We keep hearing from university labs and small fabs that want to coat wafers with photoresist but can't justify a track machine. So I'd like us to build a benchtop spin coater, hand loaded, about 40 a year. It has to take 150 mm wafers with a flat, plus 200 and 300 mm. Two labs have 450 mm test wafers coming, so leave room in the bowl for those. With a 300 on it, it should reach 5000 rpm in 1.5 seconds. Resist should land on the wafer's centre by itself, and leave a way to run four more air-operated dispense valves later.

Benches are 900 x 900 mm and good for 80 kg. Everything that sticks out of the machine counts, though add-on gear for the extra valves may stand beside it. The wafer shouldn't sit more than 400 mm above the bench. The lid must work with one hand, 40 N at most, open at least 55 degrees and stay there. The machine mustn't start with the lid open, and opening it at full speed has to stop a 300 mm wafer within 3 seconds. If the power fails, the wafer stays held.

The labs give us 208 to 240 V single phase on a normal C13 cord, vacuum at 60 to 85 kPa below ambient, nitrogen at 0.3 to 0.5 MPa, both on 6.35 mm tube, an exhaust that draws 40 to 80 m³/h through a 1.5 inch hose, and a waste hose with a G3/4 nut. Resist comes in 6.35 mm tube from a pressurised bottle. Rooms are 15 to 35 °C. Expect resist, PGMEA and isopropanol everywhere, so spills must not reach the electrics and liquid must not go up the exhaust. People wipe it down daily, from above.

The designer's answer:

**What the wafer asks of the drive**

I start with the turning parts. A 300 mm wafer, 0.775 thick, weighs 0.128 kg, so its inertia is ½ × 0.128 × 0.15² = 1.4e-3 kg m². A 160 mm aluminium chuck, about 8 thick and thinner at the rim, adds 1.2e-3, and I allow 0.3e-3 for pulleys and rotor. 5000 rpm in one second is 524 rad/s², which needs 524 × 2.9e-3 = 1.5 N m. A 750 W servo gives 2.39 N m up to 3000 rpm, half of that at 6000, and 7.1 at its peak. That is enough, and 6000 rpm becomes the top speed.

Where does the motor go? Directly under the spindle is the obvious place. But the motor is 112 high with 35 of shaft, so from a floor at 25 the shaft ends at 172, while the lower bearing could otherwise start at 127. Vacuum also has to enter the shaft between them, about 26 more. With the bearings as far apart as I want them, the wafer would then lie near 336 + 45 + 26 = 407, over the limit. So the motor stands beside the spindle, 150 away, under the bowl, and drives it 1:1 by a 15 wide toothed belt. The wafer lies at 336, and the spindle's lower end is free for the vacuum.

The spindle is 420 stainless, ground between centres, in two 6004 bearings 143 apart. The upper one is clamped and the lower floats on a wave spring. A 300 wafer centred 0.5 mm out pulls 0.128 × 0.0005 × 628² = 25 N at 6000 rpm, or about 36 N on the upper bearing. The vacuum seal runs on a 10 mm hardened tail, where the surface speed is 3.1 m/s; on the 20 mm journal it would be twice that.

The chuck's land is 144 across, so a 150 wafer overhangs it and keeps resist off the grooves. Two flats, 130 apart, serve the wafer's own flat and, opposite, the tweezers. The grooves alone cover about 2300 mm², so 60 kPa holds with 138 N. At a friction of 0.2 and a mean radius of 41 that resists 1.1 N m, and the 300 wafer needs 0.75. Sideways it holds only 28 N, so at 6000 rpm a 300 wafer must lie within 0.5 mm of the centre, and closer still if it is to brake hard. The vacuum solenoid is normally open, so a dead machine still grips, and a check valve covers a stopped pump.

**Bowl, liquid and vapour**

The 450 wafer sets the size of the machine. It must pass the splash ring's lip, which I bore to 476. The bowl round that is 570 across and the cabinet 712 square. I spin the bowl from 1.5 mm 304: machined from HDPE it would start as a 40 kg block, and a mould makes no sense for forty a year. The floor falls into a ring gutter with the drain in it. Vapour leaves by a standpipe whose mouth is 25 above the drain's, under a baffle.

The deck is routed from 18 mm HDPE with a raised rim, so spills stay on top, and a sponge cord seals the bowl's flange. HDPE moves with warmth: 1.8e-4 × 340 × 10 K is 0.6, so its M4 screws pass 5.5 holes in the walls. Only the deck places the bowl. The bowl's sleeve stands 2 clear of the spindle housing, and nitrogen purges the gap. Liquid sucked into the chuck runs down to a trap with a level sensor. A tray with a leak sensor lies under the hose joints, and an aluminium wall keeps the mains gear apart from drain, exhaust and manifold.

**A lid for one hand**

A swinging dispense arm would need its own drive and a parking place. I put the nozzle in a hub at the lid's centre instead, 11 above the wafer, with the resist tube in a free loop. The lid is a 4 mm stainless ring with a PET window, about 8.5 kg in all, and its weight turns about the hinge with 25 N m. At the handle, 363 from the pin, that is 69 N: too much, so it needs a spring.

A hinge in the middle of the rear edge would put the pin at 363, outside a deck that ends at 359. Across a rear corner there is room for pin and spring alike. A damped traction gas spring pulls 760 N on a 28 mm lever with the lid shut, 21 N m, which leaves about 10 N for the hand. Open, it pulls 650 N on 33 mm, and shutting takes about 27 N. HDPE should not carry that pull, so steel sleeves pass it through the deck to a folded steel column on the base.

A two-channel lid sensor and the stop button drop two relays, which command a timed safe stop in the drive and cut the dispense pilots.

**Forty a year**

No piece earns a mould or press tool at this volume. Walls, console and brackets are laser-cut and folded, which asks for open flanges and notched corners; the front corners are rolled to R68. The base is a 12 mm aluminium plate, routed, drilled and tapped, which places drive, wall and brackets. The drive's housing, plate and posts are turned or milled from 6061, exhaust and drain fittings turned from stainless or polypropylene, and the bowl's pipes welded in before electropolishing, which the parts list must still name. I buy motor, drive, belt, bearings, gas spring, dispense valve, solenoids, sensors, screen and fittings.

For later valves, a plate on the right wall has six stations, the hub has four spare ports, and a separate box holds four pilot valves. It stands beside the machine, so the main cabinet needn't grow. As drawn, in front, it needs a table of its own.

Assembly runs upward. Feet, posts and tray go on the base, then the complete drive. Electrics wall, manifold, ports and hinge column follow, and the open chassis is wired and piped. Then come the screwed shell, the deck, the bowl with its hose on, the exhaust, the chuck and the lid. The dispense valve, rear panel and service cover close the machine.

**Against the brief**

The model that follows doesn't yet have the lid lock, catch pan, hinge seal and solvent-proof screen frame called for below, and it can't be released until all are in. Nor does it show the centring gauge, a loose tool that still needs its own drawing and a line in the parts list.

- Wafers of 150, 200 and 300: all fit the chuck. A 300 must be centred by hand to better than 0.5 mm for 6000 rpm, so its grip is to be tested. As 25 N against 28 N is too close, a centring gauge goes in the box with each machine. It reaches under the wafer to the chuck's rim, and stops the wafer's edge at two points 90 degrees apart. A 300 wafer may be 0.1 out in radius, which puts its centre 0.14 off, and gauge and chuck may add 0.05. So it lies within 0.2 mm, where it pulls 10 N. Room for 450: met, 13 clear all round at the lip; its speed and grip are to be tested too, under a limit that the controller must get: stopping from 6000 rpm in 3.4 s asks 1.6 N m of a grip of 1.1.
- 5000 rpm in 1.5 s: met by calculation, 1.5 N m for one second.
- Resist on the centre: the nozzle is on the axis by design; to be tested with the lid's play.
- Four more valves: met for valves up to about 30 wide. The valve I chose is 49 across its ears and crowds the second station, so they go on the last four. Their ports in the hub lie 18 off the axis, so they need slanted nozzles to reach the centre.
- 900 x 900 bench: met, 800 x 798 from deck edge to the exhaust duct's end and from valve to service cover. With the lid open the grip stands out past the valve and makes the 798 about 822.
- 80 kg: my budget is 62 kg, and the pieces add up to nearer 70. Met either way; to be weighed.
- Wafer height 400: met, 336.
- Lid force 40 N: met, 10 N to lift and 27 N to shut. Opening 55 degrees: met, 65 nominal and about 61 with a spring 2 mm over length. At the other end of the tolerance the hinge leaf touches the deck at 68, so the rod must then be turned up to 2 mm out of its ball socket.
- No start with the lid open: not shown yet. The relays are to see to it, but the controller board is drawn bare; their circuit must be drawn, and tried with Start pressed and the lid open. Stop in 3 s: 1.8 N m does it in one second from 6000 rpm, but the wafer's share is 0.9 of its 1.1 N m of grip, with 10 N sideways on top. The ramp must go to 2 s, which halves that share; to be tested. Keeping hands from a turning wafer: missed, as the lid can be opened at speed and the wafer still turns for that time. A spring-applied solenoid lock must hold the lid shut until the spindle stands, then free it by itself so that one hand still opens it; the stop remains for a lid that is forced or released by hand. The lock's place, a bolt that lets no spill through the deck, its standstill signal and its release without power have to be worked out.
- Grip without power: met while the lab's vacuum lasts; how long the check valve holds without it is to be tested.
- Services: all connect as given. At 80 m³/h the 32.6 bore carries 27 m/s, a velocity head of about 0.4 kPa, so the exhaust flow is to be tested.
- Spills and liquid in the exhaust: missed at two places. Rim, seal, standpipe and tray are there for it; to be leak-tested. But the gas spring's hole in the deck is open to a splash from above, which would fall on the wet side of the wall. Controller, motor and solenoids stand on that side too, so a catch pan must go under the hole; its size and how it is emptied have to be worked out. Nor does anything seal the hinge block's foot, where three holes pass the deck; it needs a gasket that bears solvent.
- Daily wiping from above: met. One screw frees the chuck and three the plenum ring, but the splash ring must be drawn away from the hinge, clear of the open lid, as it is lifted out.
- Resist, PGMEA and isopropanol everywhere: missed at the screen, whose frame is ABS, which PGMEA attacks. It needs a frame or cover of a plastic that bears it, as do the ABS junction block and the polycarbonate light pipes on the dispense box.
- Rooms of 15 to 35 °C: open. The cabinet's heat at 35 °C has to be worked out against the ratings of drive and supply.

One risk remains. I estimate the drive's lowest resonance at about 137 Hz against 100 Hz at top speed, with eight feet near the middles of the edges. On a springy bench the cabinet may have a weak one near 100 Hz, so the first machine gets a tap test. Belt and seal are changed at arm's length from the rear, or from above with the bowl out.

design.py (build123d, millimetres) builds the pieces and their assembly, and ends with product, the parts list, where each made piece names the folder of its shop programs. Its other words: bodies: what moves as one, the first standing still; joins: how the copies of a body hold; joints: a tree, each at 0 in the pose drawn; holds_by: the pair that keeps a setting, or hand, or load; stops: copies that meet at the end of a range; loops: pins that close a linkage; couples: gears, screws, belts and cables; springs: their two ends; order: each copy with the way it comes from, and how far; show: about six seconds of the product at work; beside: lies by the product; bends: pressed aside as the other moves; in_place: wound, tied or threaded where it sits; yearly: how many are made in a year; spec: the ratings, loads, sizes and flows of such a product; drives: what moves each axis; tools: tool points with their payload; harnesses: wires and cables with their ends, holds and runs, cut to length. Part 1 of 6:

FILE: design.py
"""Benchtop wafer spin coater. The spin axis is z; the console faces -x, the dispense valve -y."""

import functools
import math

from build123d import *


CLEAR = {2.5: 2.9, 3: 3.4, 4: 4.5, 5: 5.5, 6: 6.6, 8: 9}
LOOSE_HOLE = 5.5  # for M4, where folds stray and the deck grows with warmth
CLINCH = {3: (4.2, 6.3, 1.5), 4: (5.4, 7.9, 2), 5: (6.4, 8.7, 2)}  # shank, body, height
INSERT_D, INSERT_L, INSERT_HOLE = 5, 6, 8  # the size of the hole: the insert's knurl, which stands proud of it, is left off
SINK_D = 8.96  # ISO 10642 M4
G18, G18_PITCH, G18_DEPTH = 9.73, 0.907, 8  # ISO 228 G1/8
SPOT_D, SPOT_DEPTH = 16, 1
G34, G34_PITCH = 26.44, 1.814  # ISO 228 G3/4
PITCH = {3: 0.5, 4: 0.7, 5: 0.8, 6: 1, 8: 1.25, G18: G18_PITCH, 10: 1.5, 12: 1, 14: 1}
DRILL_ANGLE, CENTRE_ANGLE = 140, 60
TUBE_D, PILOT_D = 6.35, 3.2
CUT_EDGE_BREAK, THIN_EDGE_BREAK = 0.3, 0.2  # on laser-cut edges that a hand meets; the smaller on sheet under 1

# Cabinet
HALF, WALL_Z0, WALL_Z1 = 356, 25, 353
WALL_H, WALL_MID = WALL_Z1 - WALL_Z0, (WALL_Z0 + WALL_Z1) / 2
SHEET, FLANGE, RELIEF = 1.5, 25, 4
SEAM, CORNER_R = 280, 68
REAR = HALF - SHEET
SCREW_IN = 16  # outer face to the screws in the flanges
SCREW_LINE = HALF - SCREW_IN
SEAM_SCREWS = (-107, 0, 107)
SIDE_SCREWS, FRONT_SCREWS = (-230, 10, 250), (-230, 0, 230)
RIM_SCREWS = [(x, s * SCREW_LINE) for s in (-1, 1) for x in SIDE_SCREWS] + [(-SCREW_LINE, y) for y in FRONT_SCREWS]
REAR_HALF, REAR_LIP, REAR_LIP_HALF = 353, 15, 325
TRIM_Z, TRIM_H, TRIM_T, TRIM_GAP = 44, 25, 0.8, 2
RATING_AT, RATING_W, RATING_H, RATING_T = (-280, 97), 76, 80, 0.5
BASE_HALF, BASE_T = 351, 12
AIR_SLOTS, AIR_SLOT_L, AIR_SLOT_W, AIR_SLOT_PITCH = 7, 62, 5, 9
BASE_Z = WALL_Z0 - BASE_T
# Two feet stand in from the middle of each edge, in a spanner's reach: they keep the drive's lowest mode well over its top speed
FOOT_IN, FOOT_SPREAD, FOOT_D, FOOT_PAD_T, FOOT_DISH_Z = 75, 100, 30, 1, 4
FOOT_FLATS, FOOT_STUD, FOOT_THREAD = 13, 10, (11, 27)  # a foot goes 2 in and 5 out
LOCK_D, LOCK_L, LOCK_LEAD = 8, 50, 54  # a set screw through the base's edge locks each foot
SERVICE_AT, SERVICE_W, SERVICE_H, SERVICE_LAP = (-15, 176), 370, 180, 15
SERVICE_SCREWS = [(i * (SERVICE_W / 2 - SERVICE_LAP), j * (SERVICE_H + SERVICE_LAP) / 2) for i in (-1, 0, 1) for j in (-1, 1)]
BRACKET_T, BRACKET_RELIEF = 3, 6.5

# Console
RECESS_W, RECESS_Z, RECESS_DEPTH = 368, 82, 103
SLOPE = RECESS_DEPTH / math.cos(math.radians(45))
BEZEL, SCREEN, SCREEN_CUT = (185, 123, 3), (154, 93, 0.5), (166, 104)
SCREEN_STUDS = [(x, y) for x in (-88, 88) for y in (-57, 57)]
SCREEN_DEPTH, SCREEN_SOCKET = 16, (17, 8, 7)
BUTTON_X, BUTTON_D, PLUNGER_D, BUTTON_TRAVEL = 127, 12, 9, 1.5
BUTTON_DEPTH, BUTTON_LUG_L, BUTTON_LUG_PITCH = 18, 4, 5

# Deck
DECK_HALF, DECK_T, DECK_FLOOR, DECK_RIM, DECK_EDGE_R = 359, 18, 364, 12, 6
DECK_FRONT_R, DECK_REAR_R, DECK_BLEND_R = 71, 8, 3
LAND_R, LAND_Z, DECK_BOSS_R = 323, 366.5, 16.5
PAD_R, PAD_ANGLES = 313, (45, 105, 165, 205)

# Bowl
BOWL_R, BOWL_T, BOWL_FLANGE_R, BOWL_Z = 285, 1.5, 305, 254.5
BOWL_FLAT_R, GUTTER_R, GUTTER_FALL, BOWL_RISE = 66, 125, 5, 26
BOWL_SCREW_R, BOWL_HOLE_D = 299, 76.2
SLEEVE_D, SLEEVE_FOOT_D, SLEEVE_BORE, SLEEVE_TOP, SLEEVE_FOOT, PURGE_DOWN, PURGE_ANGLE = 76, 88, 64, 312, 30, 11, 60
THROAT_D, THROAT_L, PLENUM_SCREW_R, PLENUM_THREAD_L = 48, 12, 31, 7
V_RING_D, V_RING_W = 70, 7
BOWL_SEAT_D, BOWL_OPENING_D = 2 * BOWL_FLANGE_R + 2, 2 * BOWL_R + 9
BOWL_SEAL_BORE, BOWL_SEAL_CORD, BOWL_GROOVE_W, BOWL_GROOVE_DEPTH = 583, 3, 4, 2
BOWL_GROOVE_D = BOWL_SEAL_BORE + BOWL_SEAL_CORD - BOWL_GROOVE_W
PLENUM_R, PLENUM_Z, PLENUM_EDGE, PLENUM_TOP = 168, 260, 317, 323
PLENUM_WALL, SCALLOPS, SCALLOP_D = 7, 18, 20
SPLASH_R = 238
SPLASH_WALL_R, SPLASH_FLANGE_R, SPLASH_FLANGE_T, SPLASH_SKIRT = BOWL_R - 1.5, BOWL_R + 8, 3, 58
STANDPIPE_X, DUCT_D, STANDPIPE_Z, STANDPIPE_L = 95, 40, 199, 77
BAFFLE_D, BAFFLE_H, BAFFLE_ROOF, BAFFLE_SKIRT, BAFFLE_PLAY = 46, 26, 3, 8, 0.6
BAFFLE_ROWS, BAFFLE_HOLES, BAFFLE_HOLE_D = (6.5, 16.5), 10, 8  # more area than the duct's bore
SPIGOT_AT, SPIGOT_D, SPIGOT_L = (100, -75), 20, 45  # in the gutter
SPIGOT_TOP = BOWL_Z + BOWL_T - GUTTER_FALL
PIPE_WALL, DUCT_WALL, LEAD_IN, SET_BACK = 1.5, 3.7, (0.8, 3), 6
ELBOW_WALL, ELBOW_SOCKET_L, ELBOW_SEAL_AT, ELBOW_SEAL_D, ELBOW_SEAL_W = 2, 26, 16, 46, 6  # EN 1451 socket
BOND_R, BOND_ANGLE, PURGE_ORIFICE = 258, 54, 0.5  # the earth stud hangs over the electrics, in a spanner's reach
TRAY_AT, TRAY_L, TRAY_W, TRAY_H, TRAY_WALL, TRAY_R = (164, -40), 192, 150, 15, 3, 30
TRAY_SCREWS = [(s * (TRAY_L / 2 - 7), -s * (TRAY_W / 2 - 7)) for s in (-1, 1)]
LEAK_REACH, LEAK_D, LEAK_H, LEAK_TAB_T = 22, 20, 8, 2

# Rear ports
EXHAUST_Z, EXHAUST_D, EXHAUST_END, EXHAUST_COLLAR_D = 168, 38.1, 441, 52
HOSE_D, HOSE_BORE, PORT_HALF = 25, 19, 43
PORT_X, DRAIN_Z = 300, 101  # the recess holds exhaust, drain and liquid trap, one over the other
PORT_TOP = EXHAUST_Z + PORT_HALF
STUB_COLLAR_L, STUB_NECK_D, STUB_L = 60, 46, 90
STUB_BORE, STUB_PILOT_L, EXHAUST_FLANGE_D, EXHAUST_FLANGE_T, EXHAUST_SCREW_R = EXHAUST_D + 0.1, 25, 78, 10, 33.5
DRAIN_BORE, DRAIN_FLANGE_T, DRAIN_SCREW_R, DRAIN_THREAD = 16, 4, 21, (38, 52)
DRAIN_NECK, DRAIN_TAIL, DRIP_RING = 56, 28, 2
PORT_SCREWS = [(-24, y) for y in (-29, 29)]
UTILITY_Y, UTILITY_W, UTILITY_TOP = 203, 226, 100
UTILITY_SCREWS = [(-16, y) for y in (-92, -20, 105)]
NITROGEN_AT, VACUUM_AT, INLET_AT = (127, 54), (292, 75), (238, 72)
SOCKETS_AT = [(106, 84), (132, 84)]  # dispense box and host, on the low-voltage side of the electrics wall
INLET_CUT, SOCKET_D, BULKHEAD_D = (48, 28), 16, 14

# Liquid trap, at the foot of the rear recess and the lowest point of the chuck line
TRAP_Z, TRAP_H, TRAP_ROOF, TRAP_W, TRAP_BACK, TRAP_FRONT = 49, 23, 9.5, 62, 30, 24  # back and front: from the cup's axis
TRAP_PORT_Y, TRAP_PORT_Z, TRAP_PORT_HOLE, TRAP_RISER_D, TRAP_SCREW_Y, TRAP_THREAD_L = 11, 14, 18, 7, 26, 9
FALL_TUBE_D, FALL_BORE = 8, 6  # from the vacuum collar down to the trap
CUP_THREAD, CUP_PITCH, CUP_NECK_D, CUP_BORE, CUP_H, CUP_FLOOR = 40, 1.5, 37.7, 32, 41, 3
CUP_WALL, CUP_MOUTH_L = 1.5, 12  # under its mouth the wall is thin, so that the level sensor feels the liquid
CUP_SOCKET_L, CUP_RELIEF_D, CUP_RELIEF_W, GASKET_T, GASKET_SQUEEZE = 9, 40.5, 3, 2, 0.4
CUP_THREAD_L = CUP_SOCKET_L - GASKET_T + GASKET_SQUEEZE  # the cup is off after this drop, and has twice as much over the bench
LEVEL_Z, LEVEL_GAP = 42, 0.5  # the sensor trips at 25 of the cup's 38 mL

# Lid: x of the hinge frame points from the spin axis to the hinge, y lies along the pin
HINGE_ANGLE, LID_OPEN = -45, 65
LID_R, LID_Z, LID_T, WINDOW_R, SPOKE_HALF = 324, 368, 4, 228.5, 48
LID_TOP = LID_Z + LID_T
PLUGS, PLUG_CIRCLE_R, PLUG_D, PLUG_HOLE = 9, 263, 38, 32
PANE_R, PANE_T, PANE_SCREW_R, PANE_WASHER_T, SPOKE_SCREW_Y = 243, 3, 234, 1, 42.5
HUB_D, HUB_H, HUB_THREAD, HUB_SPIGOT, HUB_PORT_R, HUB_PORT_D = 66, 7, 52, 16, 18, 8
HUB_PITCH, HUB_THREAD_L, HUB_NUT_H, HUB_NUT_FLATS = 1.5, 10, 7, 65
NOZZLE_THREAD, NOZZLE_STEM, NOZZLE_RELIEF, NOZZLE_BORE, NOZZLE_D, NOZZLE_FLATS, NOZZLE_SEAT_L = 14, 10, 2, 2, 18, 16, 12
TUBE_BORE, TUBE_SOCKET_D, TUBE_SOCKET_L, TUBE_LEAD = 4, 6.5, 8, 1
TUBE_RING, TUBE_RING_Z, TUBE_GROOVE_D, TUBE_GROOVE_W = (6, 1.5), -4, 8.7, 2  # a tube of 6.25 to 6.45 squeezes the ring by 18 to 25%
POST_Y, POST_W, POST_L, POST_SCREW, HANDLE_Z = -309, 22, 25, 7, 411
GRIP_L, GRIP_END_R, GRIP_THREAD_L = 100, 10, 19
SENSOR_X, SENSOR_D, SENSOR_TOP = -335, 12, 367.5
SENSOR_FACE, SENSOR_L = LID_TOP - 2.5, 45  # set by its thread to about half of its reach on stainless steel
FLAG_T, FLAG_SCREWS = 2, [(-312, y) for y in (-8, 8)]

# Hinge
PIN_X, PIN_Z, PIN_D, PIN_PLAY, BUSH_D = 363, 392, 6, 0.04, 8
LEAF_X0, LEAF_X1, LEAF_HALF, LEAF_TOP, LEAF_T = 294, 369, 63.5, 407, 7
LEAF_FOOT, EAR_X0, EAR_T, EAR_R = 26, 340, 9, 3
TAB_BEVEL_H, TAB_BEVEL_ANGLE = 6, 60
TAB_BEVEL = TAB_BEVEL_H / math.tan(math.radians(TAB_BEVEL_ANGLE))
LEAF_SCREWS = [(x, y) for x in (300, 312) for y in (-45, 0, 45)]
BLOCK_X0, BLOCK_X1, BLOCK_HALF, BLOCK_TOP, BLOCK_R = 338, LEAF_X1, 53.25, 398, 3
BLOCK_SCREWS, HINGE_SLEEVE_D, HINGE_SLEEVE_HOLE = [(351, y) for y in (-36, 36)], 12, 12.2
LEVEL_SCREWS = [(342, y) for y in (-20, 20)]
LEVER_X, LEVER_W, LEVER_Y0, LEVER_Y1, LEVER_H, TAB_Y1 = 391, 16, 14, 50, 16, 58
LEVER_SCREWS, LEVER_SINK_D, LEVER_SINK = [(LEVER_X + x, y) for x in (-3.5, 3.5) for y in (34, 44)], 6, 2
LEVER_SPIGOT_Y, LEVER_SPIGOT_D, LEVER_SPIGOT_L, LEVER_SPIGOT_PLAY = 21, 8, 3, 0.05
BALL_Y, BALL_Z, BALL_D = -4, LEAF_TOP + LEVER_H / 2, 13
STRUT_HOLE_X, STRUT_HOLE_D, SOCKET_L = 395, 22, 32
STRUT_L, PISTON_Z, PISTON_T, STRUT_TUBE_TOP, STRUT_FULL_STROKE = 243, 125, 6, 153, 50  # over the lower ball with the lid shut
COLUMN_X, COLUMN_HALF, COLUMN_FLANGE, COLUMN_EDGE = 327, 54, 46, 20
GUSSET_W, GUSSET_H, GUSSET_CLIP, GUSSET_Y = 40, 70, 5, COLUMN_HALF - BRACKET_RELIEF
ANCHOR_Z, ANCHOR_H, ANCHOR_T, ANCHOR_SCREW = BALL_Z - STRUT_L, 80, 16, 31

# Spindle and drive, all under the bowl
PLATE_Z, PLATE_T, PLATE_W = 123, 12, 130
PLATE_TOP = PLATE_Z + PLATE_T
MOTOR_Y, MOTOR_W, MOTOR_PILOT, MOTOR_CIRCLE_R, MOTOR_SHAFT, TAKE_UP = -150, 80, 70, 45, 19, 4
MOTOR_PLUG_Z, ENCODER_PLUG_Z, MOTOR_BOX_H, ENCODER_BOX_H = 71, 101, 12, 6
POSTS, POST_D, POST_THREAD_L = [(x, y) for x in (-51, 51) for y in (51, MOTOR_Y - 51)], 25, 18
BEARING_D, BEARING_OD, BEARING_W, BEARING_SPLIT = 20, 42, 12, 27  # 6004
HOUSING_D, HOUSING_TOP, HOUSING_PILOT, HOUSING_FLANGE_D, HOUSING_FLANGE_T, HOUSING_SCREW_R = 60, 285, 17, 98, 10, 41
HOUSING_BORE, CAP_SPIGOT, SPIGOT_PLAY = 36, 3, 0.04
SHOULDER_Z = HOUSING_TOP - CAP_SPIGOT
UPPER_BEARING_Z, LOWER_BEARING_Z, WAVE_H = SHOULDER_Z - BEARING_W, 127, 3
SPACER_Z, SPACER_D, SPACER_BORE = LOWER_BEARING_Z + BEARING_W, 25, 20.1
CIRCLIP_D, CIRCLIP_T, CIRCLIP_GROOVE_W = 44.5, 1.75, 1.85  # DIN 472
CIRCLIP_Z = LOWER_BEARING_Z - WAVE_H - CIRCLIP_T
CAP_T, CAP_H, CAP_SCREW_R, CAP_THREAD_L = 8, 13, 25.5, 10
TAIL_Z, TAIL_D, NUT_THREAD, PULLEY_SEAT, SHOULDER_D, NOSE_D, SHAFT_BORE = 78, 10, 15, 17, 26, 18, 5
TAIL_CENTRE_D, NOSE_CENTRE_D = 7, 9.6  # mouths of the seats for the centres
CHUCK_Z, CHUCK_TOP, CHUCK_D, CHUCK_HUB_D, NOSE_L, DRIVE_PIN_Z, NOSE_RING_Z = 300, 336, 160, 40, 26, 307, 316
CHUCK_LAND_D, CHUCK_FLATS, CHUCK_STEP, CHUCK_RIM = 144, 130, 2.5, (4, 8)  # step and rim: under the top
DRIP_GROOVE_R, DRIP_GROOVE_W, DRIP_GROOVE_DEPTH = 76, 2.5, 1.5
NOSE_THREAD, NOSE_THREAD_L, NOSE_PLAY, PULLEY_PLAY = 6, 14, 0.03, 0.02
DRIVE_PIN_D, DRIVE_PIN_L, DRIVE_PIN_HOLE = 4, 10, 3.97
CHUCK_GROOVES, GROOVE_W, GROOVE_DEPTH, DRIVE_SLOT_W, DRIVE_SLOT_DEPTH, CHUCK_SINK_D = (19, 32, 45, 58), 2, 0.8, DRIVE_PIN_D + 0.1, 9.5, 13.5
WAFER_D, WAFER_T, WAFER_FLAT = 150, 0.675, 57.5  # SEMI M1
PULLEY_Z, PULLEY_W, PULLEY_D, PULLEY_TEETH, BELT_W, BELT_T = 97, 20, 46.6, 30, 15, 1.8  # 5M profile
BELT_PITCH, BELT_TOOTH_R, TOOTH_CIRCLE_R = 5, 1.5, PULLEY_D / 2 - 0.5
KEY_Z, KEY_L, KEY_W, KEY_DEPTH = 111, 18, 5, 3
COLLAR_D, COLLAR_Z, COLLAR_FLOOR, COLLAR_TOP, COLLAR_SPIGOT, COLLAR_WELL_D = 88, 66, 89, 92, 3, 40
COLLAR_SCREWS, COLLAR_THREAD_L = [(38, 0), (0, 38), (-38, 0)], 14
VACUUM_Z, VACUUM_ANGLE, COLLAR_BORE, SEAL_OD, SEAL_W, BELT_WINDOW_W = 75, -20, 16, 22, 7, 56
SEAL_Z, SUMP_Z = COLLAR_FLOOR - SEAL_W, VACUUM_Z - 2
NUT_THREAD_Z = COLLAR_FLOOR + 1, PULLEY_Z + 1
JACK_Y, JACK_W, JACK_L, JACK_H, JACK_Z, JACK_SCREW = -92, 44, 12, 14, 6, 15
GUARD_HALF, GUARD_Y0, GUARD_Y1, GUARD_Z, GUARD_FLANGE = 41, -192, -29, 91, 19
GUARD_SCREWS = [(x, y) for x in (-53, 53) for y in (-45, -160)]

# Dispense valve and its plate
VALVE_PLATE_AT, VALVE_PLATE_W, VALVE_PLATE_H, VALVE_PLATE_T, VALVE_GAP = (187, 288), 250, 79, 6, 13
VALVE_PLATE_SCREWS, VALVE_SPACER_D = [(x, 5) for x in (-114, 114)], 14
STATIONS, STATION_PITCH, VALVE_PLATE_R = 6, 37.5, 1.5
STATION_HOLES = {2.5: [(s * STATION_PITCH / 4, y) for s in (-1, 1) for y in (27, 6, -34)] + [(STATION_PITCH / 2, -10)], 4: [(0, 20)]}
VALVE_AT = (-(STATIONS - 1) * STATION_PITCH / 2, -8)
VALVE_EARS, VALVE_EAR_T = [(x, y) for x in (-19, 19) for y in (-26, 26)], 6
VALVE_W, VALVE_L, VALVE_BODY_H, VALVE_H, VALVE_PORT_H, VALVE_PILOT_H, FLARE_L = 28, 59, 21, 49, 13, 42, 24
VALVE_HEAD_Y, VALVE_CAP_T, VALVE_TIES, VALVE_TIE_D = 15, 4, [(x, y) for x in (-10.5, 10.5) for y in (-10.5, 10.5)], 2.5
VALVE_HEAD_H, VALVE_HEAD_HALF, HEAD_PILOT_Z = VALVE_H - VALVE_CAP_T - VALVE_BODY_H, VALVE_L / 2 - VALVE_HEAD_Y, VALVE_PILOT_H - VALVE_BODY_H
VALVE_BORE, CHAMBER_D, CHAMBER_Z, CHAMBER_PORT, SEAT_D, SEAT_H = 2, 11, 16.5, 4, 4, 0.7
DIAPHRAGM_D, DIAPHRAGM_T, DIAPHRAGM_DOWN, STEM_D, STEM_NECK = 18, 0.3, 2, 6, 4
CYLINDER_D, CYLINDER_Z, VALVE_PISTON_Z, VALVE_PISTON_T, STEM_TOP = 16, 4, 12, 4, 19  # over the foot of a head
AIRWAY_D, AIRWAY_Y, AIRWAY_Z, LINK_D, LINK_L, ADJUSTER_D = 1.5, 11, 8, 3, 4, 5
VALVE_LIFT, SUCK_BACK = 0.8, SEAT_H  # adjusters backed off: 0.04 mL of suck-back; set to 0.05 to 0.15, it draws the liquid 1 to 3 up the nozzle
PILOT_HOLE_AT, PILOT_HOLE_D = (66, 150), 6

# Electrics and pneumatics
WALL_Y, EWALL_X0, EWALL_X1, EWALL_H, EWALL_STEP = 147, -200, 290, 215, (-85, 198)
EWALL_SCREWS = [(x, 22) for x in (-185, 0, 205)]
DRIVE_X, DRIVE_Z, DRIVE_SCREW, DRIVE_SOCKET, CONTROL_PLUG_L, POWER_PLUG_L = -150, 130, 82, (14, 34, 10), 24, 14
CONTROL_EXIT, POWER_ROW = (14, 0, 15), 30
DRIVE_DEPTH, DRIVE_SIGNALS, DRIVE_POWERS = 135, [(14, -40), (14, 40)], [(-12, 45), (-12, -5), (-12, -52)]  # control, encoder; mains, motor, resistor
RAIL_X, RAIL_Z, RAIL_L, RAIL_H, RAIL_SCREW = 45, 150, 280, 7.5, 130
SUPPLY_X, CONTACTOR_X, BREAKER_X, TERMINAL_X, TERMINAL_PITCH = 95, 40, -15, -60, 6.2  # along the rail
SUPPLY, CONTACTOR, BREAKER, TERMINAL, END_STOP = (40, 90, 100, 3), (45, 77, 86, 3), (36, 85, 75, 2), (6, 56, 47, 1), (8, 48, 35, 0)  # width, height, depth, poles
SHOULDER, ENTRY_BEHIND, ENTRY_D, ENTRY_L = 14, 8, 4, 4  # a wire goes in behind its screw
COIL_X, COIL_H, COIL_DEPTH, COIL_PITCH = 15, 8, 24, 6
BRIDGE_PIN_D, BRIDGE_PIN_L = 2.5, 14
FILTER_AT, FILTER_SCREW, FILTER_POLE, FILTER_POLE_Z, FILTER_POLE_L = (262, 227), 38, 13, 45, 9
INLET_DEPTH, INLET_TABS, INLET_TAB_L = 28, (1, 15, -12), 9  # both lines, and earth
RESISTOR_AT, RESISTOR_SCREW = (20, 300), 56
PANEL_BOND_AT, STRAP_X, STRAP_Y, STRAP_Z, STRAP_IN = (230, 190), -120, 208, 110, 70
LUG_L, LUG_Z = 18, 2.6
EARTH_SCREWS = [(298, 190), (215, 225), (STRAP_X, STRAP_IN - HALF), (STRAP_IN - HALF, STRAP_Y)]  # inlet, terminals, right panel, front panel
GROMMET_AT, GROMMET_D, GROMMET_BORE = (-99, 195), 25, 18
GLAND_AT, GLAND_D, GLAND_PITCH, GLAND_FLATS, GLAND_THREAD_L, GLAND_H, GLAND_SEAL_L = (-99, 118), 16, 1.5, 19, 8, 22, 10
TRUNK_AT, TRUNK_L, TRUNK_W, TRUNK_SCREW = (30, 125), 180, 25, 70
TRUNK_SLOT, TRUNK_PITCH, TRUNK_WALL = 4, 10, 1.5
WALL_TRUNK_X, WALL_TRUNK_Z, WALL_TRUNK_L, WALL_TRUNK_H = 58, {-1: 70, 1: 226}, 260, 40  # under and over the rail
LANE_DEPTH, LANE_PITCH = 12, 3.5  # the wires lie one before the other in the wall trunking
RECEPTACLE_L, PIN_CIRCLES, COIL_SOCKET = 8, {8: 3.4, 12: 5, 17: 6.5}, (8, 7, 6)
MOTOR_CABLE_D, SIGNAL_D, LID_CABLE_D, SENSOR_CABLE_D, CORD_D = 7, 5.4, 4.8, 3.5, 9
JACKET_END = 20  # past a cable's last hold
CONTROL_RUN_X, SENSOR_RUN_X, ENCODER_RUN_X, ENCODER_RUN_Y, LOOM_RUN_X, PILOT_RUN_X, VACUUM_RUN_X = -216, -237, -262, -112, -100, 120, 320  # where they lie along the floor
CLIP_T, CLIP_W, CLIP_REACH = 1.2, 10, 6
PLATE_CLIP_X = -58.5  # their screws along the drive plate's edge
CLIPS = {  # the size of cable, and for each clip x, y, z and the direction of its foot
    "Motor cable clip": (MOTOR_CABLE_D, [(PLATE_CLIP_X - CLIP_REACH - MOTOR_CABLE_D / 2, y, PLATE_TOP, 0) for y in (-20, 20)]),
    "Signal cable clip": (SIGNAL_D, [*[(CONTROL_RUN_X, y, WALL_Z0, 0) for y in (210, 125)], *[(ENCODER_RUN_X, y, WALL_Z0, 180) for y in (215, 80, -55)],
                                     (-180, ENCODER_RUN_Y, WALL_Z0, 90), (PLATE_CLIP_X - CLIP_REACH - SIGNAL_D / 2, -172, PLATE_TOP, 0)]),
    "Sensor cable clip": (LID_CABLE_D, [(SENSOR_RUN_X, 170, WALL_Z0, 180)]),
    "Small cable clip": (PILOT_D, [(PILOT_RUN_X, y, WALL_Z0, 180) for y in (-165, -245)]),
    "Tube clip": (TUBE_D, [(VACUUM_RUN_X, y, WALL_Z0, 180) for y in (170, 210)]),
}
MOUNT_W, MOUNT_H, MOUNT_T, MOUNT_REACH, TIE_SLOT = 10, 5, 2, 12, (4, 1.5)
FLOOR_TIES = {  # x, y, the direction of the mount's foot, and the size of the bundle
    "fork": (-70, TRUNK_AT[1], -90, 11), "valves": (LOOM_RUN_X, 90, 0, 9), "pilot": (LOOM_RUN_X, 60, 0, 9), "links": (LOOM_RUN_X, 30, 0, 9), "sensors": (-140, 108, 90, 7),
    "coil": (-170, 138, -90, 3), "contactor": (-248, 85, 0, 3), "fan": (-200, -142, 0, 3), "leak": (274, -60, 0, SENSOR_CABLE_D),
}
WALL_TIES = {  # on the wall's wet face: x, z, the direction of the foot, and the size of the bundle
    "rear": (275, 120, 90, 8), "manifold": (210, 150, 90, 9), "riser": (155, 100, 0, 11), "supply top": (-118, 150, 0, 5), "supply foot": (-118, 90, 0, 5),
}
EARTH_TIE = (210, WALL_TRUNK_Z[1], -90, 6)  # on its dry face
PAD_W, BUTTON_TIE_X = 19, 70  # self-adhesive bases on the back of the screen
DRIVE_W, DRIVE_TIES = 60, [(180, 100, 90), (268, 175, 0), (268, GLAND_AT[1], 0)]  # and on the drive's cool side: y, z and the slope of the bundle
FAN_AT, FAN_W, FAN_H, FAN_SCREW, VENT_AT = (-190, -200), 80, 25, 35.75, (170, 285)
FAN_GUARD_T, FAN_GUARD_BAR, FAN_GUARD_RINGS = 1, 2, (38, 30, 22, 14)
BOARD_AT, BOARD_W, BOARD_L, BOARD_T, BOARD_R, BOARD_HOLE, PILLAR_H = (-170, 0), 100, 160, 1.6, 3, 3.2, 12
BOARD_SCREWS = [(x, y) for x in (-45, 45) for y in (-75, -25, 25, 75)]
HEADER_X, HEADER_Y = 44, 73
HEADERS = {  # x, y, and the direction of the row of pins
    "supply": (34, HEADER_Y, 180), "servo": (-28, HEADER_Y, 180), "trap": (-10.5, HEADER_Y, 180), "leak": (0.5, HEADER_Y, 180), "fan": (-30, -HEADER_Y, 0),
    **{name: (HEADER_X, y, 90) for name, y in (("gauge", 64), ("vacuum", 53), ("purge", 44), ("pilot", 35), ("pressure", 14), ("host", -10), ("box", -45))},
    **{name: (-HEADER_X, y, -90) for name, y in (("lid", 64), ("contactor", 52), ("stop", 40), ("screen", 10), ("start", -40))},
}
MANIFOLD_AT, MANIFOLD_L, MANIFOLD_Y0, MANIFOLD_Y1, MANIFOLD_H = (239, 90), 96, -28, 42, 25
PASSAGE_D, GALLERY_D, RISER_D, VENT_D, VENT_Z, SMALL_PORT, SMALL_PORT_DEPTH = 5, 4, 2.8, 3, 20, 5, 6
VACUUM_X, PURGE_X, PILOT_X, SOLENOID_PORT, SOLENOID_SCREW = 32, 0, -24, 5, 12
MANIFOLD_SCREWS = [(16, -14), (-40, 32)]
SOLENOID_H, PRESSURE_SENSOR_H = 44, 36

# Dispense box and what lies on the bench
BOX_AT, BOX_TURN, BOX_W, BOX_L, BOX_Z0, BOX_Z1, BOX_T = (-504, -117), 2, 120, 236, 8, 97, 1.2
BOX_PORTS = [(86 - 27 * k, z) for z in (83, 63) for k in range(4)]
BOX_SUPPLY_AT, BOX_VENT_AT, BOX_PORT_D = (-64, 78), (-12, 50), 10
BOX_SOCKETS, BOX_SOCKET_CUT, BOX_LATCH_CUT = [(-60 - 20 * k, z) for z in (51, 30) for k in range(3)], (11, 8), (5, 3)
BOX_LAMPS, BOX_LAMP_D = [(-27 - 7.5 * k, 37) for k in range(4)], 3
BOX_SCREW_X, BOX_SCREW_Z = 46, 75
BOX_FEET = [(x, y) for x in (-45, 45) for y in (-100, 100)]
BANK_AT, BANK_SCREW, BANK_HALF, BANK_T, BANK_LUG_T = (35, 45), 42, 18, 18, 4  # hangs in the cover, so that no tube or wire goes to the floor
BANK_STATIONS, BANK_VALVE, BANK_ROWS, BANK_END_X, BANK_COLLAR, BANK_SOCKET_Z = (-27, -9, 9, 27), (30, 15, 38), (5, 13), 10, 3, 50
BOX_BOARD_AT, BOX_BOARD_W, BOX_BOARD_H, BOX_BOARD_GAP = (-68, 39), 92, 54, 8
BOX_BOARD_SCREWS, BOX_HEADER_AT = [(x, y) for x in (-41.5, 41.5) for y in (-22.5, 22.5)], (-26, -21)
JUNCTION_AT, JUNCTION_PORTS = (-24, -64), (-15, 0, 15)
JUNCTION_SCREWS = [(x, y) for x in (-22, 22) for y in (-21, 21)]

UP = (Align.CENTER, Align.CENTER, Align.MIN)
DOWN = (Align.CENTER, Align.CENTER, Align.MAX)
PX, NX, PY, NY, PZ, NZ = (1, 0, 0), (-1, 0, 0), (0, 1, 0), (0, -1, 0), (0, 0, 1), (0, 0, -1)
CUT = Mode.SUBTRACT


def at(x, y, z, way=PZ, x_dir=None):
    """A place whose z axis points along way."""
    return Plane((x, y, z), x_dir=x_dir or (PY if way[0] else PX), z_dir=way).location


def ring(radius, count, start=0):
    return [polar(radius, start + 360 * k / count) for k in range(count)]


def polar(radius, angle):
    return radius * math.cos(math.radians(angle)), radius * math.sin(math.radians(angle))


def shifted(points, by):
    return [(x + by[0], y + by[1]) for x, y in points]


def outline(points, plane=Plane.XY):
    """A closed outline; a third number rounds that corner."""
    with BuildSketch(plane) as sketch:
        Polygon(*[p[:2] for p in points], align=None)
        for x, y, radius in (p for p in points if len(p) > 2):
            fillet(sketch.vertices().sort_by_distance((x, y, 0))[0], radius)
    return sketch.sketch


def folded(points, t, plane=Plane.XY):
    """The section of a bent sheet that lies left of the path. A third number is that bend's inside radius, else t."""
    path = [Vector(*p[:2]) for p in points]
    ways = [(b - a).normalized() for a, b in zip(path, path[1:])]
    near, far = [], []
    for point, p, a, b in zip(points, path, ways[:1] + ways, ways + ways[-1:]):
        q = p + Vector(-a.Y - b.Y, a.X + b.X) * (t / (1 + a.dot(b)))
        inside, turn = (point[2] if len(point) > 2 else t), a.cross(b).Z
        near.append((p.X, p.Y, inside + t * (turn > 0)) if abs(turn) > 1e-6 else (p.X, p.Y))
        far.append((q.X, q.Y, inside + t * (turn < 0)) if abs(turn) > 1e-6 else (q.X, q.Y))
    return outline(near + far[::-1], plane)


def section(points):
    """A half section (r, z) to revolve about z."""
    return outline(points, Plane.XZ)


def drill(places, d, depth):
    """Holes that go in at each place, against its z axis."""
    with Locations(*places):
        Cylinder(d / 2, depth, align=DOWN, mode=CUT)


def drill_point(d):
    return d / 2 / math.tan(math.radians(DRILL_ANGLE / 2))


def core_size(d, pitch=None):
    return round(d - (pitch or PITCH[d]), 1)


def blind(places, d, depth):
    """Holes that end in the drill's point."""
    drill(places, d, depth)
    with Locations(*[place * Pos(0, 0, -depth) for place in places]):
        Cone(0, d / 2, drill_point(d), align=DOWN, mode=CUT)


def tap(places, d, depth):
    """Blind threads, drilled three pitches deeper."""
    drill(places, d, depth)
    blind(places, core_size(d), depth + 3 * PITCH[d])


def spot_face(place):
    """A flat seat in a round wall for the sealing ring of a fitting."""
    drill([place * Pos(0, 0, SPOT_DEPTH)], SPOT_D, SPOT_DEPTH)


def boss(places, d, height):
    with Locations(*places):
        Cylinder(d / 2, height, align=UP)


def level(points, z, way=PZ):
    return [at(x, y, z, way) for x, y in points]


def slab(x0, x1, y0, y1, z0, z1, radius=0, mode=Mode.ADD):
    """A block between those faces, with its upright edges rounded."""
    corners = [(x0, y0), (x1, y0), (x1, y1), (x0, y1)]
    extrude(outline([(*c, radius) if radius else c for c in corners], Plane.XY.offset(z0)), z1 - z0, dir=PZ, mode=mode)


def hexagon(flats, z0, z1, mode=Mode.ADD):
    extrude(outline(ring(flats / math.sqrt(3), 6), Plane.XY.offset(z0)), z1 - z0, dir=PZ, mode=mode)


def tray(x0, x1, half, depth, t, relief):
    """A sheet on z = 0 with four flanges folded up and its corners notched."""
    extrude(folded([(x0, depth), (x0, 0), (x1, 0), (x1, depth)], t, Plane.XZ), half - relief, both=True)
    extrude(folded([(-half, depth), (-half, 0), (half, 0), (half, depth)], t, Plane.YZ.offset(x0 + relief)), x1 - x0 - 2 * relief, dir=PX)


# ---------------------------------------------------------------- places of the modules

HINGE = Rot(0, 0, HINGE_ANGLE)
RIGHT, LEFT = at(0, -HALF, WALL_MID, PY), at(0, HALF, WALL_MID, NY)
FRONT, BACK = at(-HALF, 0, WALL_MID, PX), at(REAR, 0, 0, PX)
CONSOLE = Pos(-HALF + SHEET, 0, RECESS_Z) * Rot(0, 0, -90) * Rot(45, 0, 0) * Pos(0, SLOPE / 2, 0)
VALVE_PLATE = at(VALVE_PLATE_AT[0], -HALF - VALVE_GAP, VALVE_PLATE_AT[1], NY)
VALVE = VALVE_PLATE * Pos(*VALVE_AT, VALVE_PLATE_T)
MANIFOLD = Pos(*MANIFOLD_AT, WALL_Z0) * Rot(0, 0, 90)
EWALL = at(0, WALL_Y + BRACKET_T, 0, PY) * Rot(0, 0, 180)  # on the wall's dry face: x runs to the front, y up
WET_WALL = at(0, WALL_Y, 0, NY)  # x runs to the rear, y up
RAIL = EWALL * Pos(-RAIL_X, RAIL_Z, 0)
BOX = Pos(*BOX_AT, 0) * Rot(0, 0, BOX_TURN)
STRUT = HINGE * Pos(LEVER_X, BALL_Y, ANCHOR_Z)
TRAP = Pos(PORT_X + TRAP_BACK, 0, TRAP_Z)


def spot(place, x=0, y=0, z=0):
    """A point of a module, in the machine's coordinates."""
    return [round(v, 3) for v in (place * Pos(x, y, z)).position]


def toward(place, way):
    return [round(v, 5) for v in (place * Pos(*way)).position - place.position]


BALL_OPEN = Vector(LEVER_X - PIN_X, BALL_Z - PIN_Z).rotate(Axis.Z, -LID_OPEN) + Vector(PIN_X, PIN_Z)
STRUT_STROKE = STRUT_L - (BALL_OPEN - Vector(LEVER_X, ANCHOR_Z)).length
STRUT_SWING = math.degrees(math.asin((math.hypot(LEVER_X - PIN_X, BALL_Z - PIN_Z) + PIN_X - LEVER_X) / (PIN_Z - ANCHOR_Z)))
FOOT_LOCKS = [Rot(0, 0, a) * at(BASE_HALF, s * FOOT_SPREAD, BASE_T / 2, PX) for a in range(0, 360, 90) for s in (-1, 1)]  # on the base's edge
FEET = [spot(lock, z=-FOOT_IN)[:2] for lock in FOOT_LOCKS]
FAN_SCREWS = shifted([(x, y) for x in (-FAN_SCREW, FAN_SCREW) for y in (-FAN_SCREW, FAN_SCREW)], FAN_AT)
BRACKET_SCREWS = shifted(PORT_SCREWS, (PORT_X, 0)) + shifted(EWALL_SCREWS, (0, WALL_Y)) + [spot(HINGE, *p)[:2] for p in BLOCK_SCREWS]
GEAR_SCREWS = shifted([(0, -FILTER_SCREW), (0, FILTER_SCREW)], FILTER_AT) + shifted([(-RESISTOR_SCREW, 0), (RESISTOR_SCREW, 0)], RESISTOR_AT) + shifted(ring(TRUNK_SCREW, 2), TRUNK_AT)
CLIP_PLACES = {name: [Pos(x, y, z) * Rot(0, 0, angle) for x, y, z, angle in clips] for name, (d, clips) in CLIPS.items()}
CLIP_SEATS = [place * Pos(CLIPS[name][0] / 2 + CLIP_REACH, 0) for name in CLIPS for place in CLIP_PLACES[name]]
CLIP_SCREWS = {face: [spot(seat)[:2] for seat in CLIP_SEATS if spot(seat)[2] == face] for face in (WALL_Z0, PLATE_TOP)}
TIES = {name: (face * Pos(x, y) * Rot(0, 0, angle), d)
        for face, ties in ((Pos(0, 0, WALL_Z0), FLOOR_TIES), (WET_WALL, WALL_TIES), (EWALL, {"earth": (-EARTH_TIE[0], *EARTH_TIE[1:])})) for name, (x, y, angle, d) in ties.items()}
MOUNT_SCREWS = [place * Pos(MOUNT_REACH, 0) for place, _ in TIES.values()]
MOUNT_NUTS = [screw * at(0, 0, -BRACKET_T, NZ) for screw in MOUNT_SCREWS[len(FLOOR_TIES):]]
PORT_NUTS = [at(0, y, z - WALL_Z0 + up, PX) for z, circle in ((EXHAUST_Z, EXHAUST_SCREW_R), (DRAIN_Z, DRAIN_SCREW_R)) for y, up in ring(circle, 4, 45)]
TRAP_PORTS, TRAP_SCREWS = [[at(-TRAP_BACK, s * y, TRAP_PORT_Z, NX) for s in (-1, 1)] for y in (TRAP_PORT_Y, TRAP_SCREW_Y)]
LEVEL_THREAD = at(0, 0, LEVEL_Z - WALL_Z0, PX)
EWALL_NUTS = [at(x, 0, z - WALL_Z0, NY) for s in (-1, 1)
              for x, z in ((DRIVE_X, DRIVE_Z + s * DRIVE_SCREW), (RAIL_X + s * RAIL_SCREW, RAIL_Z), *[(WALL_TRUNK_X + s * TRUNK_SCREW, z) for z in WALL_TRUNK_Z.values()])]
PANE_SCREWS = ring(PANE_SCREW_R, 12)[1:] + [(x, s * SPOKE_SCREW_Y) for x in (0, 100, 200) for s in (-1, 1)] + [(-SPOKE_SCREW_Y, 0)]


# ---------------------------------------------------------------- cabinet

BASE_THREADS = {
    FOOT_STUD: FEET,
    5: BRACKET_SCREWS + EARTH_SCREWS,
    4: RIM_SCREWS + FAN_SCREWS + GEAR_SCREWS + CLIP_SCREWS[WALL_Z0] + shifted(TRAY_SCREWS, TRAY_AT) + shifted(UTILITY_SCREWS, (REAR, UTILITY_Y))
    + [spot(MANIFOLD, *p)[:2] for p in MANIFOLD_SCREWS] + [spot(screw)[:2] for screw in MOUNT_SCREWS[:len(FLOOR_TIES)]],
    3: shifted(BOARD_SCREWS, BOARD_AT),
}


def make_base_plate():
    with BuildPart() as part:
        front, rear = CORNER_R - HALF + BASE_HALF, 5
        extrude(outline([(-BASE_HALF, -BASE_HALF, front), (BASE_HALF, -BASE_HALF, rear), (BASE_HALF, BASE_HALF, rear), (-BASE_HALF, BASE_HALF, front)]), BASE_T)
        slab(PORT_X, EXHAUST_END, -PORT_HALF, PORT_HALF, 0, BASE_T, 6, CUT)
        drill(level(POSTS, BASE_T), CLEAR[8], BASE_T)
        for d, points in BASE_THREADS.items():
            drill(level(points, BASE_T), d, BASE_T)
        drill(FOOT_LOCKS, LOCK_D, FOOT_IN)
        blind(FOOT_LOCKS, CLEAR[LOCK_D], LOCK_LEAD)
        with BuildSketch():  # cooling air goes in and out through the floor
            with Locations(FAN_AT, VENT_AT), GridLocations(0, AIR_SLOT_PITCH, 1, AIR_SLOTS):
                SlotOverall(AIR_SLOT_L, AIR_SLOT_W)
        extrude(amount=BASE_T, mode=CUT)
    return part.part


def side_panel(holes=()):
    """Outer face on z = 0, flanges up; holes are (x, y, d)."""
    with BuildPart() as part:
        tray(-SEAM, REAR, WALL_H / 2, FLANGE, SHEET, RELIEF)
        drill([at(-SEAM, y, SCREW_IN, NX) for y in SEAM_SCREWS], LOOSE_HOLE, SHEET)
        drill([at(REAR, y, SCREW_IN, PX) for y in SEAM_SCREWS], CLINCH[5][0], SHEET)
        drill([at(x, s * WALL_H / 2, SCREW_IN, (0, s, 0)) for x in SIDE_SCREWS for s in (-1, 1)], LOOSE_HOLE, SHEET)
        for x, y, d in holes:
            drill([(x, y, SHEET)], d, SHEET)
    return part.part


def make_left_panel():
    """Its opening faces servo drive, breaker and terminals."""
    with BuildPart() as part:
        x, y = SERVICE_AT[0], SERVICE_AT[1] - WALL_MID
        add(side_panel([(*p, CLINCH[4][0]) for p in shifted(SERVICE_SCREWS, (x, y))]))
        slab(x - SERVICE_W / 2, x + SERVICE_W / 2, y - SERVICE_H / 2, y + SERVICE_H / 2, 0, SHEET, 10, CUT)
    return part.part

def make_service_cover():
    with BuildPart() as part:
        x, y = SERVICE_W / 2 + SERVICE_LAP, SERVICE_H / 2 + SERVICE_LAP
        slab(-x, x, -y, y, 0, SHEET, 10)
        drill(level(SERVICE_SCREWS, SHEET), CLEAR[4], SHEET)
    return part.part


def make_right_panel():
    nuts = [(x, WALL_MID - z, CLINCH[5][0]) for x, z in shifted(VALVE_PLATE_SCREWS, VALVE_PLATE_AT)]
    return side_panel(nuts + [(PILOT_HOLE_AT[0], WALL_MID - PILOT_HOLE_AT[1], PILOT_HOLE_D)])


def make_corner_panel():
    with BuildPart() as part:
        leg = HALF - SEAM
        extrude(folded([(leg - FLANGE, 0), (leg, 0), (leg, leg, CORNER_R - SHEET), (0, leg), (0, leg - FLANGE)], SHEET), WALL_H / 2, both=True)
        drill([p for z in SEAM_SCREWS for p in (at(leg - SCREW_IN, 0, z, NY), at(0, leg - SCREW_IN, z, NX))], CLINCH[4][0], SHEET)
    return part.part


def make_front_panel():
    with BuildPart() as part:
        tray(-SEAM, SEAM, WALL_H / 2, FLANGE, SHEET, RELIEF)
        slab(-RECESS_W / 2, RECESS_W / 2, RECESS_Z - WALL_MID, RECESS_Z + 2 * RECESS_DEPTH - WALL_MID, 0, SHEET, mode=CUT)
        drill([at(s * SEAM, y, SCREW_IN, (s, 0, 0)) for y in SEAM_SCREWS for s in (-1, 1)], LOOSE_HOLE, SHEET)
        drill([at(x, s * WALL_H / 2, SCREW_IN, (0, s, 0)) for x in FRONT_SCREWS for s in (-1, 1)], LOOSE_HOLE, SHEET)
    return part.part


def make_console():
    """The desk that carries the screen lies under z = 0; its hood is folded up."""
    with BuildPart() as part:
        extrude(folded([(-SLOPE / 2, -SHEET), (SLOPE / 2 + SHEET, -SHEET), (SLOPE / 2 + SHEET, SLOPE)], SHEET, Plane.YZ), RECESS_W / 2, both=True)
        Box(*SCREEN_CUT, SHEET, align=DOWN, mode=CUT)
        drill(level(SCREEN_STUDS, 0), CLEAR[3], SHEET)
        drill([(-BUTTON_X, 0), (BUTTON_X, 0)], BUTTON_D + 0.2, SHEET)
    return part.part


def make_console_cheek():
    with BuildPart() as part:
        reach = RECESS_DEPTH + 5  # leaves a land for the weld
        extrude(outline([(0, -reach + 2), (2, -reach + 2), (reach, 0, 3), (2, reach - 2), (0, reach - 2)]), SHEET)
    return part.part


def make_rear_panel():
    """Inner face on z = 0; y is the height over the bench."""
    with BuildPart() as part:
        slab(-REAR_HALF, REAR_HALF, WALL_Z0, WALL_Z1, 0, SHEET, 2)
        slab(-REAR_LIP_HALF - SHEET, REAR_LIP_HALF + SHEET, WALL_Z1 - RELIEF, WALL_Z1, 0, SHEET, mode=CUT)
        extrude(folded([(WALL_Z1, SHEET - REAR_LIP), (WALL_Z1, SHEET), (WALL_Z1 - REAR_LIP, SHEET)], SHEET, Plane.YZ), REAR_LIP_HALF, both=True)
        drill([(s * SCREW_LINE, WALL_MID + z, SHEET) for s in (-1, 1) for z in SEAM_SCREWS], CLEAR[5], SHEET)
        slab(-PORT_HALF, PORT_HALF, 0, PORT_TOP, 0, SHEET, 4, CUT)
        slab(UTILITY_Y - UTILITY_W / 2, UTILITY_Y + UTILITY_W / 2, 0, UTILITY_TOP, 0, SHEET, 4, CUT)
    return part.part


def make_rating_plate():
    with BuildPart() as part:
        slab(-RATING_W / 2, RATING_W / 2, -RATING_H / 2, RATING_H / 2, 0, RATING_T, 2)
    return part.part


def trim(length):
    with BuildPart() as part:
        Box(length - 2 * TRIM_GAP, TRIM_H, TRIM_T, align=UP)
    return part.part


def make_side_trim():
    return trim(SEAM + REAR)


def make_front_trim():
    return trim(2 * SEAM)


def make_corner_trim():
    with BuildPart() as part:
        leg = HALF - SEAM + TRIM_T
        extrude(folded([(leg, TRIM_GAP), (leg, leg, CORNER_R), (TRIM_GAP, leg)], TRIM_T), TRIM_H)
    return part.part


def make_utility_panel():
    """The face lies on x = 0, the foot on z = 0."""
    with BuildPart() as part:
        extrude(folded([(-FLANGE, 0), (0, 0), (0, UTILITY_TOP + 8 - WALL_Z0)], SHEET, Plane.XZ), UTILITY_W / 2 + 8, both=True)
        face = lambda points: [at(0, y - UTILITY_Y, z - WALL_Z0, PX) for y, z in points]
        drill(face([NITROGEN_AT, VACUUM_AT]), BULKHEAD_D + 0.3, SHEET)
        drill(face(SOCKETS_AT), SOCKET_D + 0.3, SHEET)
        with Locations(*face([INLET_AT])):
            Box(*INLET_CUT, SHEET, align=DOWN, mode=CUT)
        drill(level(UTILITY_SCREWS, SHEET), CLEAR[4], SHEET)
    return part.part


def make_port_bracket():
    """Lines the rear recess: its back lies on x = 0, its foot on z = 0."""
    with BuildPart() as part:
        depth, top, side, relief = REAR - PORT_X, PORT_TOP - WALL_Z0, PORT_HALF + BRACKET_T, BRACKET_RELIEF
        extrude(folded([(-36, 0), (0, 0), (0, top), (depth, top)], BRACKET_T, Plane.XZ), side - relief, both=True)
        extrude(folded([(depth, side), (-BRACKET_T, side), (-BRACKET_T, -side), (depth, -side)], BRACKET_T, Plane.XY.offset(relief)), top + BRACKET_T - 2 * relief, dir=PZ)
        for z, bore in ((EXHAUST_Z, EXHAUST_COLLAR_D), (DRAIN_Z, HOSE_D + 1)):
            drill([at(0, 0, z - WALL_Z0, PX)], bore + 0.5, BRACKET_T)
        drill(PORT_NUTS, CLINCH[4][0], BRACKET_T)
        for places, d in ((TRAP_PORTS, TRAP_PORT_HOLE), (TRAP_SCREWS, CLEAR[4])):
            drill([Pos(TRAP_BACK - BRACKET_T, 0, TRAP_Z - WALL_Z0) * place for place in places], d, BRACKET_T)
        drill([LEVEL_THREAD], SENSOR_D, BRACKET_T)
        drill(level(PORT_SCREWS, BRACKET_T), CLEAR[5], BRACKET_T)
    return part.part


def make_electrics_wall():
    """The wet face lies on y = 0."""
    with BuildPart() as part:
        extrude(folded([(0, EWALL_H), (0, 0), (34, 0)], BRACKET_T, Plane.YZ.offset(EWALL_X0)), EWALL_X1 - EWALL_X0, dir=PX)
        extrude(outline([(-HALF, EWALL_STEP[1]), (*EWALL_STEP, 8), (EWALL_STEP[0], EWALL_H), (-HALF, EWALL_H)], Plane.XZ), BRACKET_T, both=True, mode=CUT)  # lower behind the servo drive
        drill(level(EWALL_SCREWS, BRACKET_T), CLEAR[5], BRACKET_T)
        drill(EWALL_NUTS, CLINCH[4][0], BRACKET_T)
        drill([Pos(0, -WALL_Y, -WALL_Z0) * nut for nut in MOUNT_NUTS], CLINCH[4][0], BRACKET_T)
        for (x, z), d in ((GROMMET_AT, GROMMET_D), (GLAND_AT, GLAND_D + 0.3)):
            drill([at(x, 0, z - WALL_Z0, NY)], d, BRACKET_T)
    return part.part


def deck_outline(inset):
    half, front, rear = DECK_HALF - inset, DECK_FRONT_R - inset, DECK_REAR_R
    return [(-half, -half, front), (half, -half, rear), (half, half, rear), (-half, half, front)]


DECK_BOSSES = [HINGE * Pos(STRUT_HOLE_X, BALL_Y), HINGE * Pos(SENSOR_X, 0)]


def deck_land():
    """The foot of the land under the lid and of the bosses round strut and sensor."""
    with BuildSketch() as sketch:
        Circle(LAND_R)
        with Locations(*DECK_BOSSES):
            Circle(DECK_BOSS_R)
        fillet(sketch.vertices().sort_by_distance(DECK_BOSSES[1].position)[:2], 8)
    return sketch.sketch


def make_deck():
    with BuildPart() as part:
        floor, land, top = DECK_FLOOR - WALL_Z1, LAND_Z - WALL_Z1, SENSOR_TOP - WALL_Z1
        extrude(outline(deck_outline(0)), DECK_T)
        fillet(part.edges().group_by(Axis.Z)[-1], DECK_EDGE_R)
        fillet(part.edges().group_by(Axis.Z)[0], DECK_BLEND_R)
        extrude(outline(deck_outline(DECK_RIM), Plane.XY.offset(floor)), DECK_T, mode=CUT)
        flats = part.faces().filter_by(Plane.XY).sort_by(Axis.Z)
        fillet(flats[1].edges() + flats[-1].inner_wires()[0].edges(), DECK_BLEND_R)
        extrude(Pos(0, 0, floor) * deck_land(), land - floor, taper=45)
        with Locations(*DECK_BOSSES), Locations((0, 0, land)):
            Cone(DECK_BOSS_R - land + floor, DECK_BOSS_R - top + floor, top - land, align=UP)
        drill([(0, 0, DECK_T)], BOWL_SEAT_D, DECK_T - floor + BOWL_T)
        drill([(0, 0, DECK_T)], BOWL_OPENING_D, DECK_T)
        with BuildSketch(Plane.XY.offset(floor - BOWL_T)):  # a sponge cord under the bowl's flange keeps spills from the electrics
            Circle(BOWL_GROOVE_D / 2 + BOWL_GROOVE_W)
            Circle(BOWL_GROOVE_D / 2, mode=CUT)
        extrude(amount=-BOWL_GROOVE_DEPTH, mode=CUT)
        for place, d in zip(DECK_BOSSES, (STRUT_HOLE_D, SENSOR_D)):
            drill([place * Pos(0, 0, top)], d, top)
        drill([HINGE * Pos(PIN_X, 0, floor)], INSERT_D, floor)
        drill([HINGE * Pos(*p, floor) for p in BLOCK_SCREWS], HINGE_SLEEVE_HOLE, floor)
        drill(level([polar(PAD_R, a) for a in PAD_ANGLES], LAND_Z - WALL_Z1), INSERT_D, INSERT_HOLE)
        drill(level(ring(BOWL_SCREW_R, 6), floor - BOWL_T), INSERT_D, INSERT_HOLE)
        drill(level(RIM_SCREWS, 0, NZ), INSERT_D, INSERT_HOLE)
    return part.part


# ---------------------------------------------------------------- bowl, exhaust and drain

BOWL_RIM = DECK_FLOOR - BOWL_Z
BOWL_HOLES = ([(at(*p, BOWL_T), d, GUTTER_FALL + BOWL_T) for p, d in (((STANDPIPE_X, 0), DUCT_D), (SPIGOT_AT, SPIGOT_D))]
              + [(p, LOOSE_HOLE, BOWL_T) for p in level(ring(BOWL_SCREW_R, 6), BOWL_RIM)])
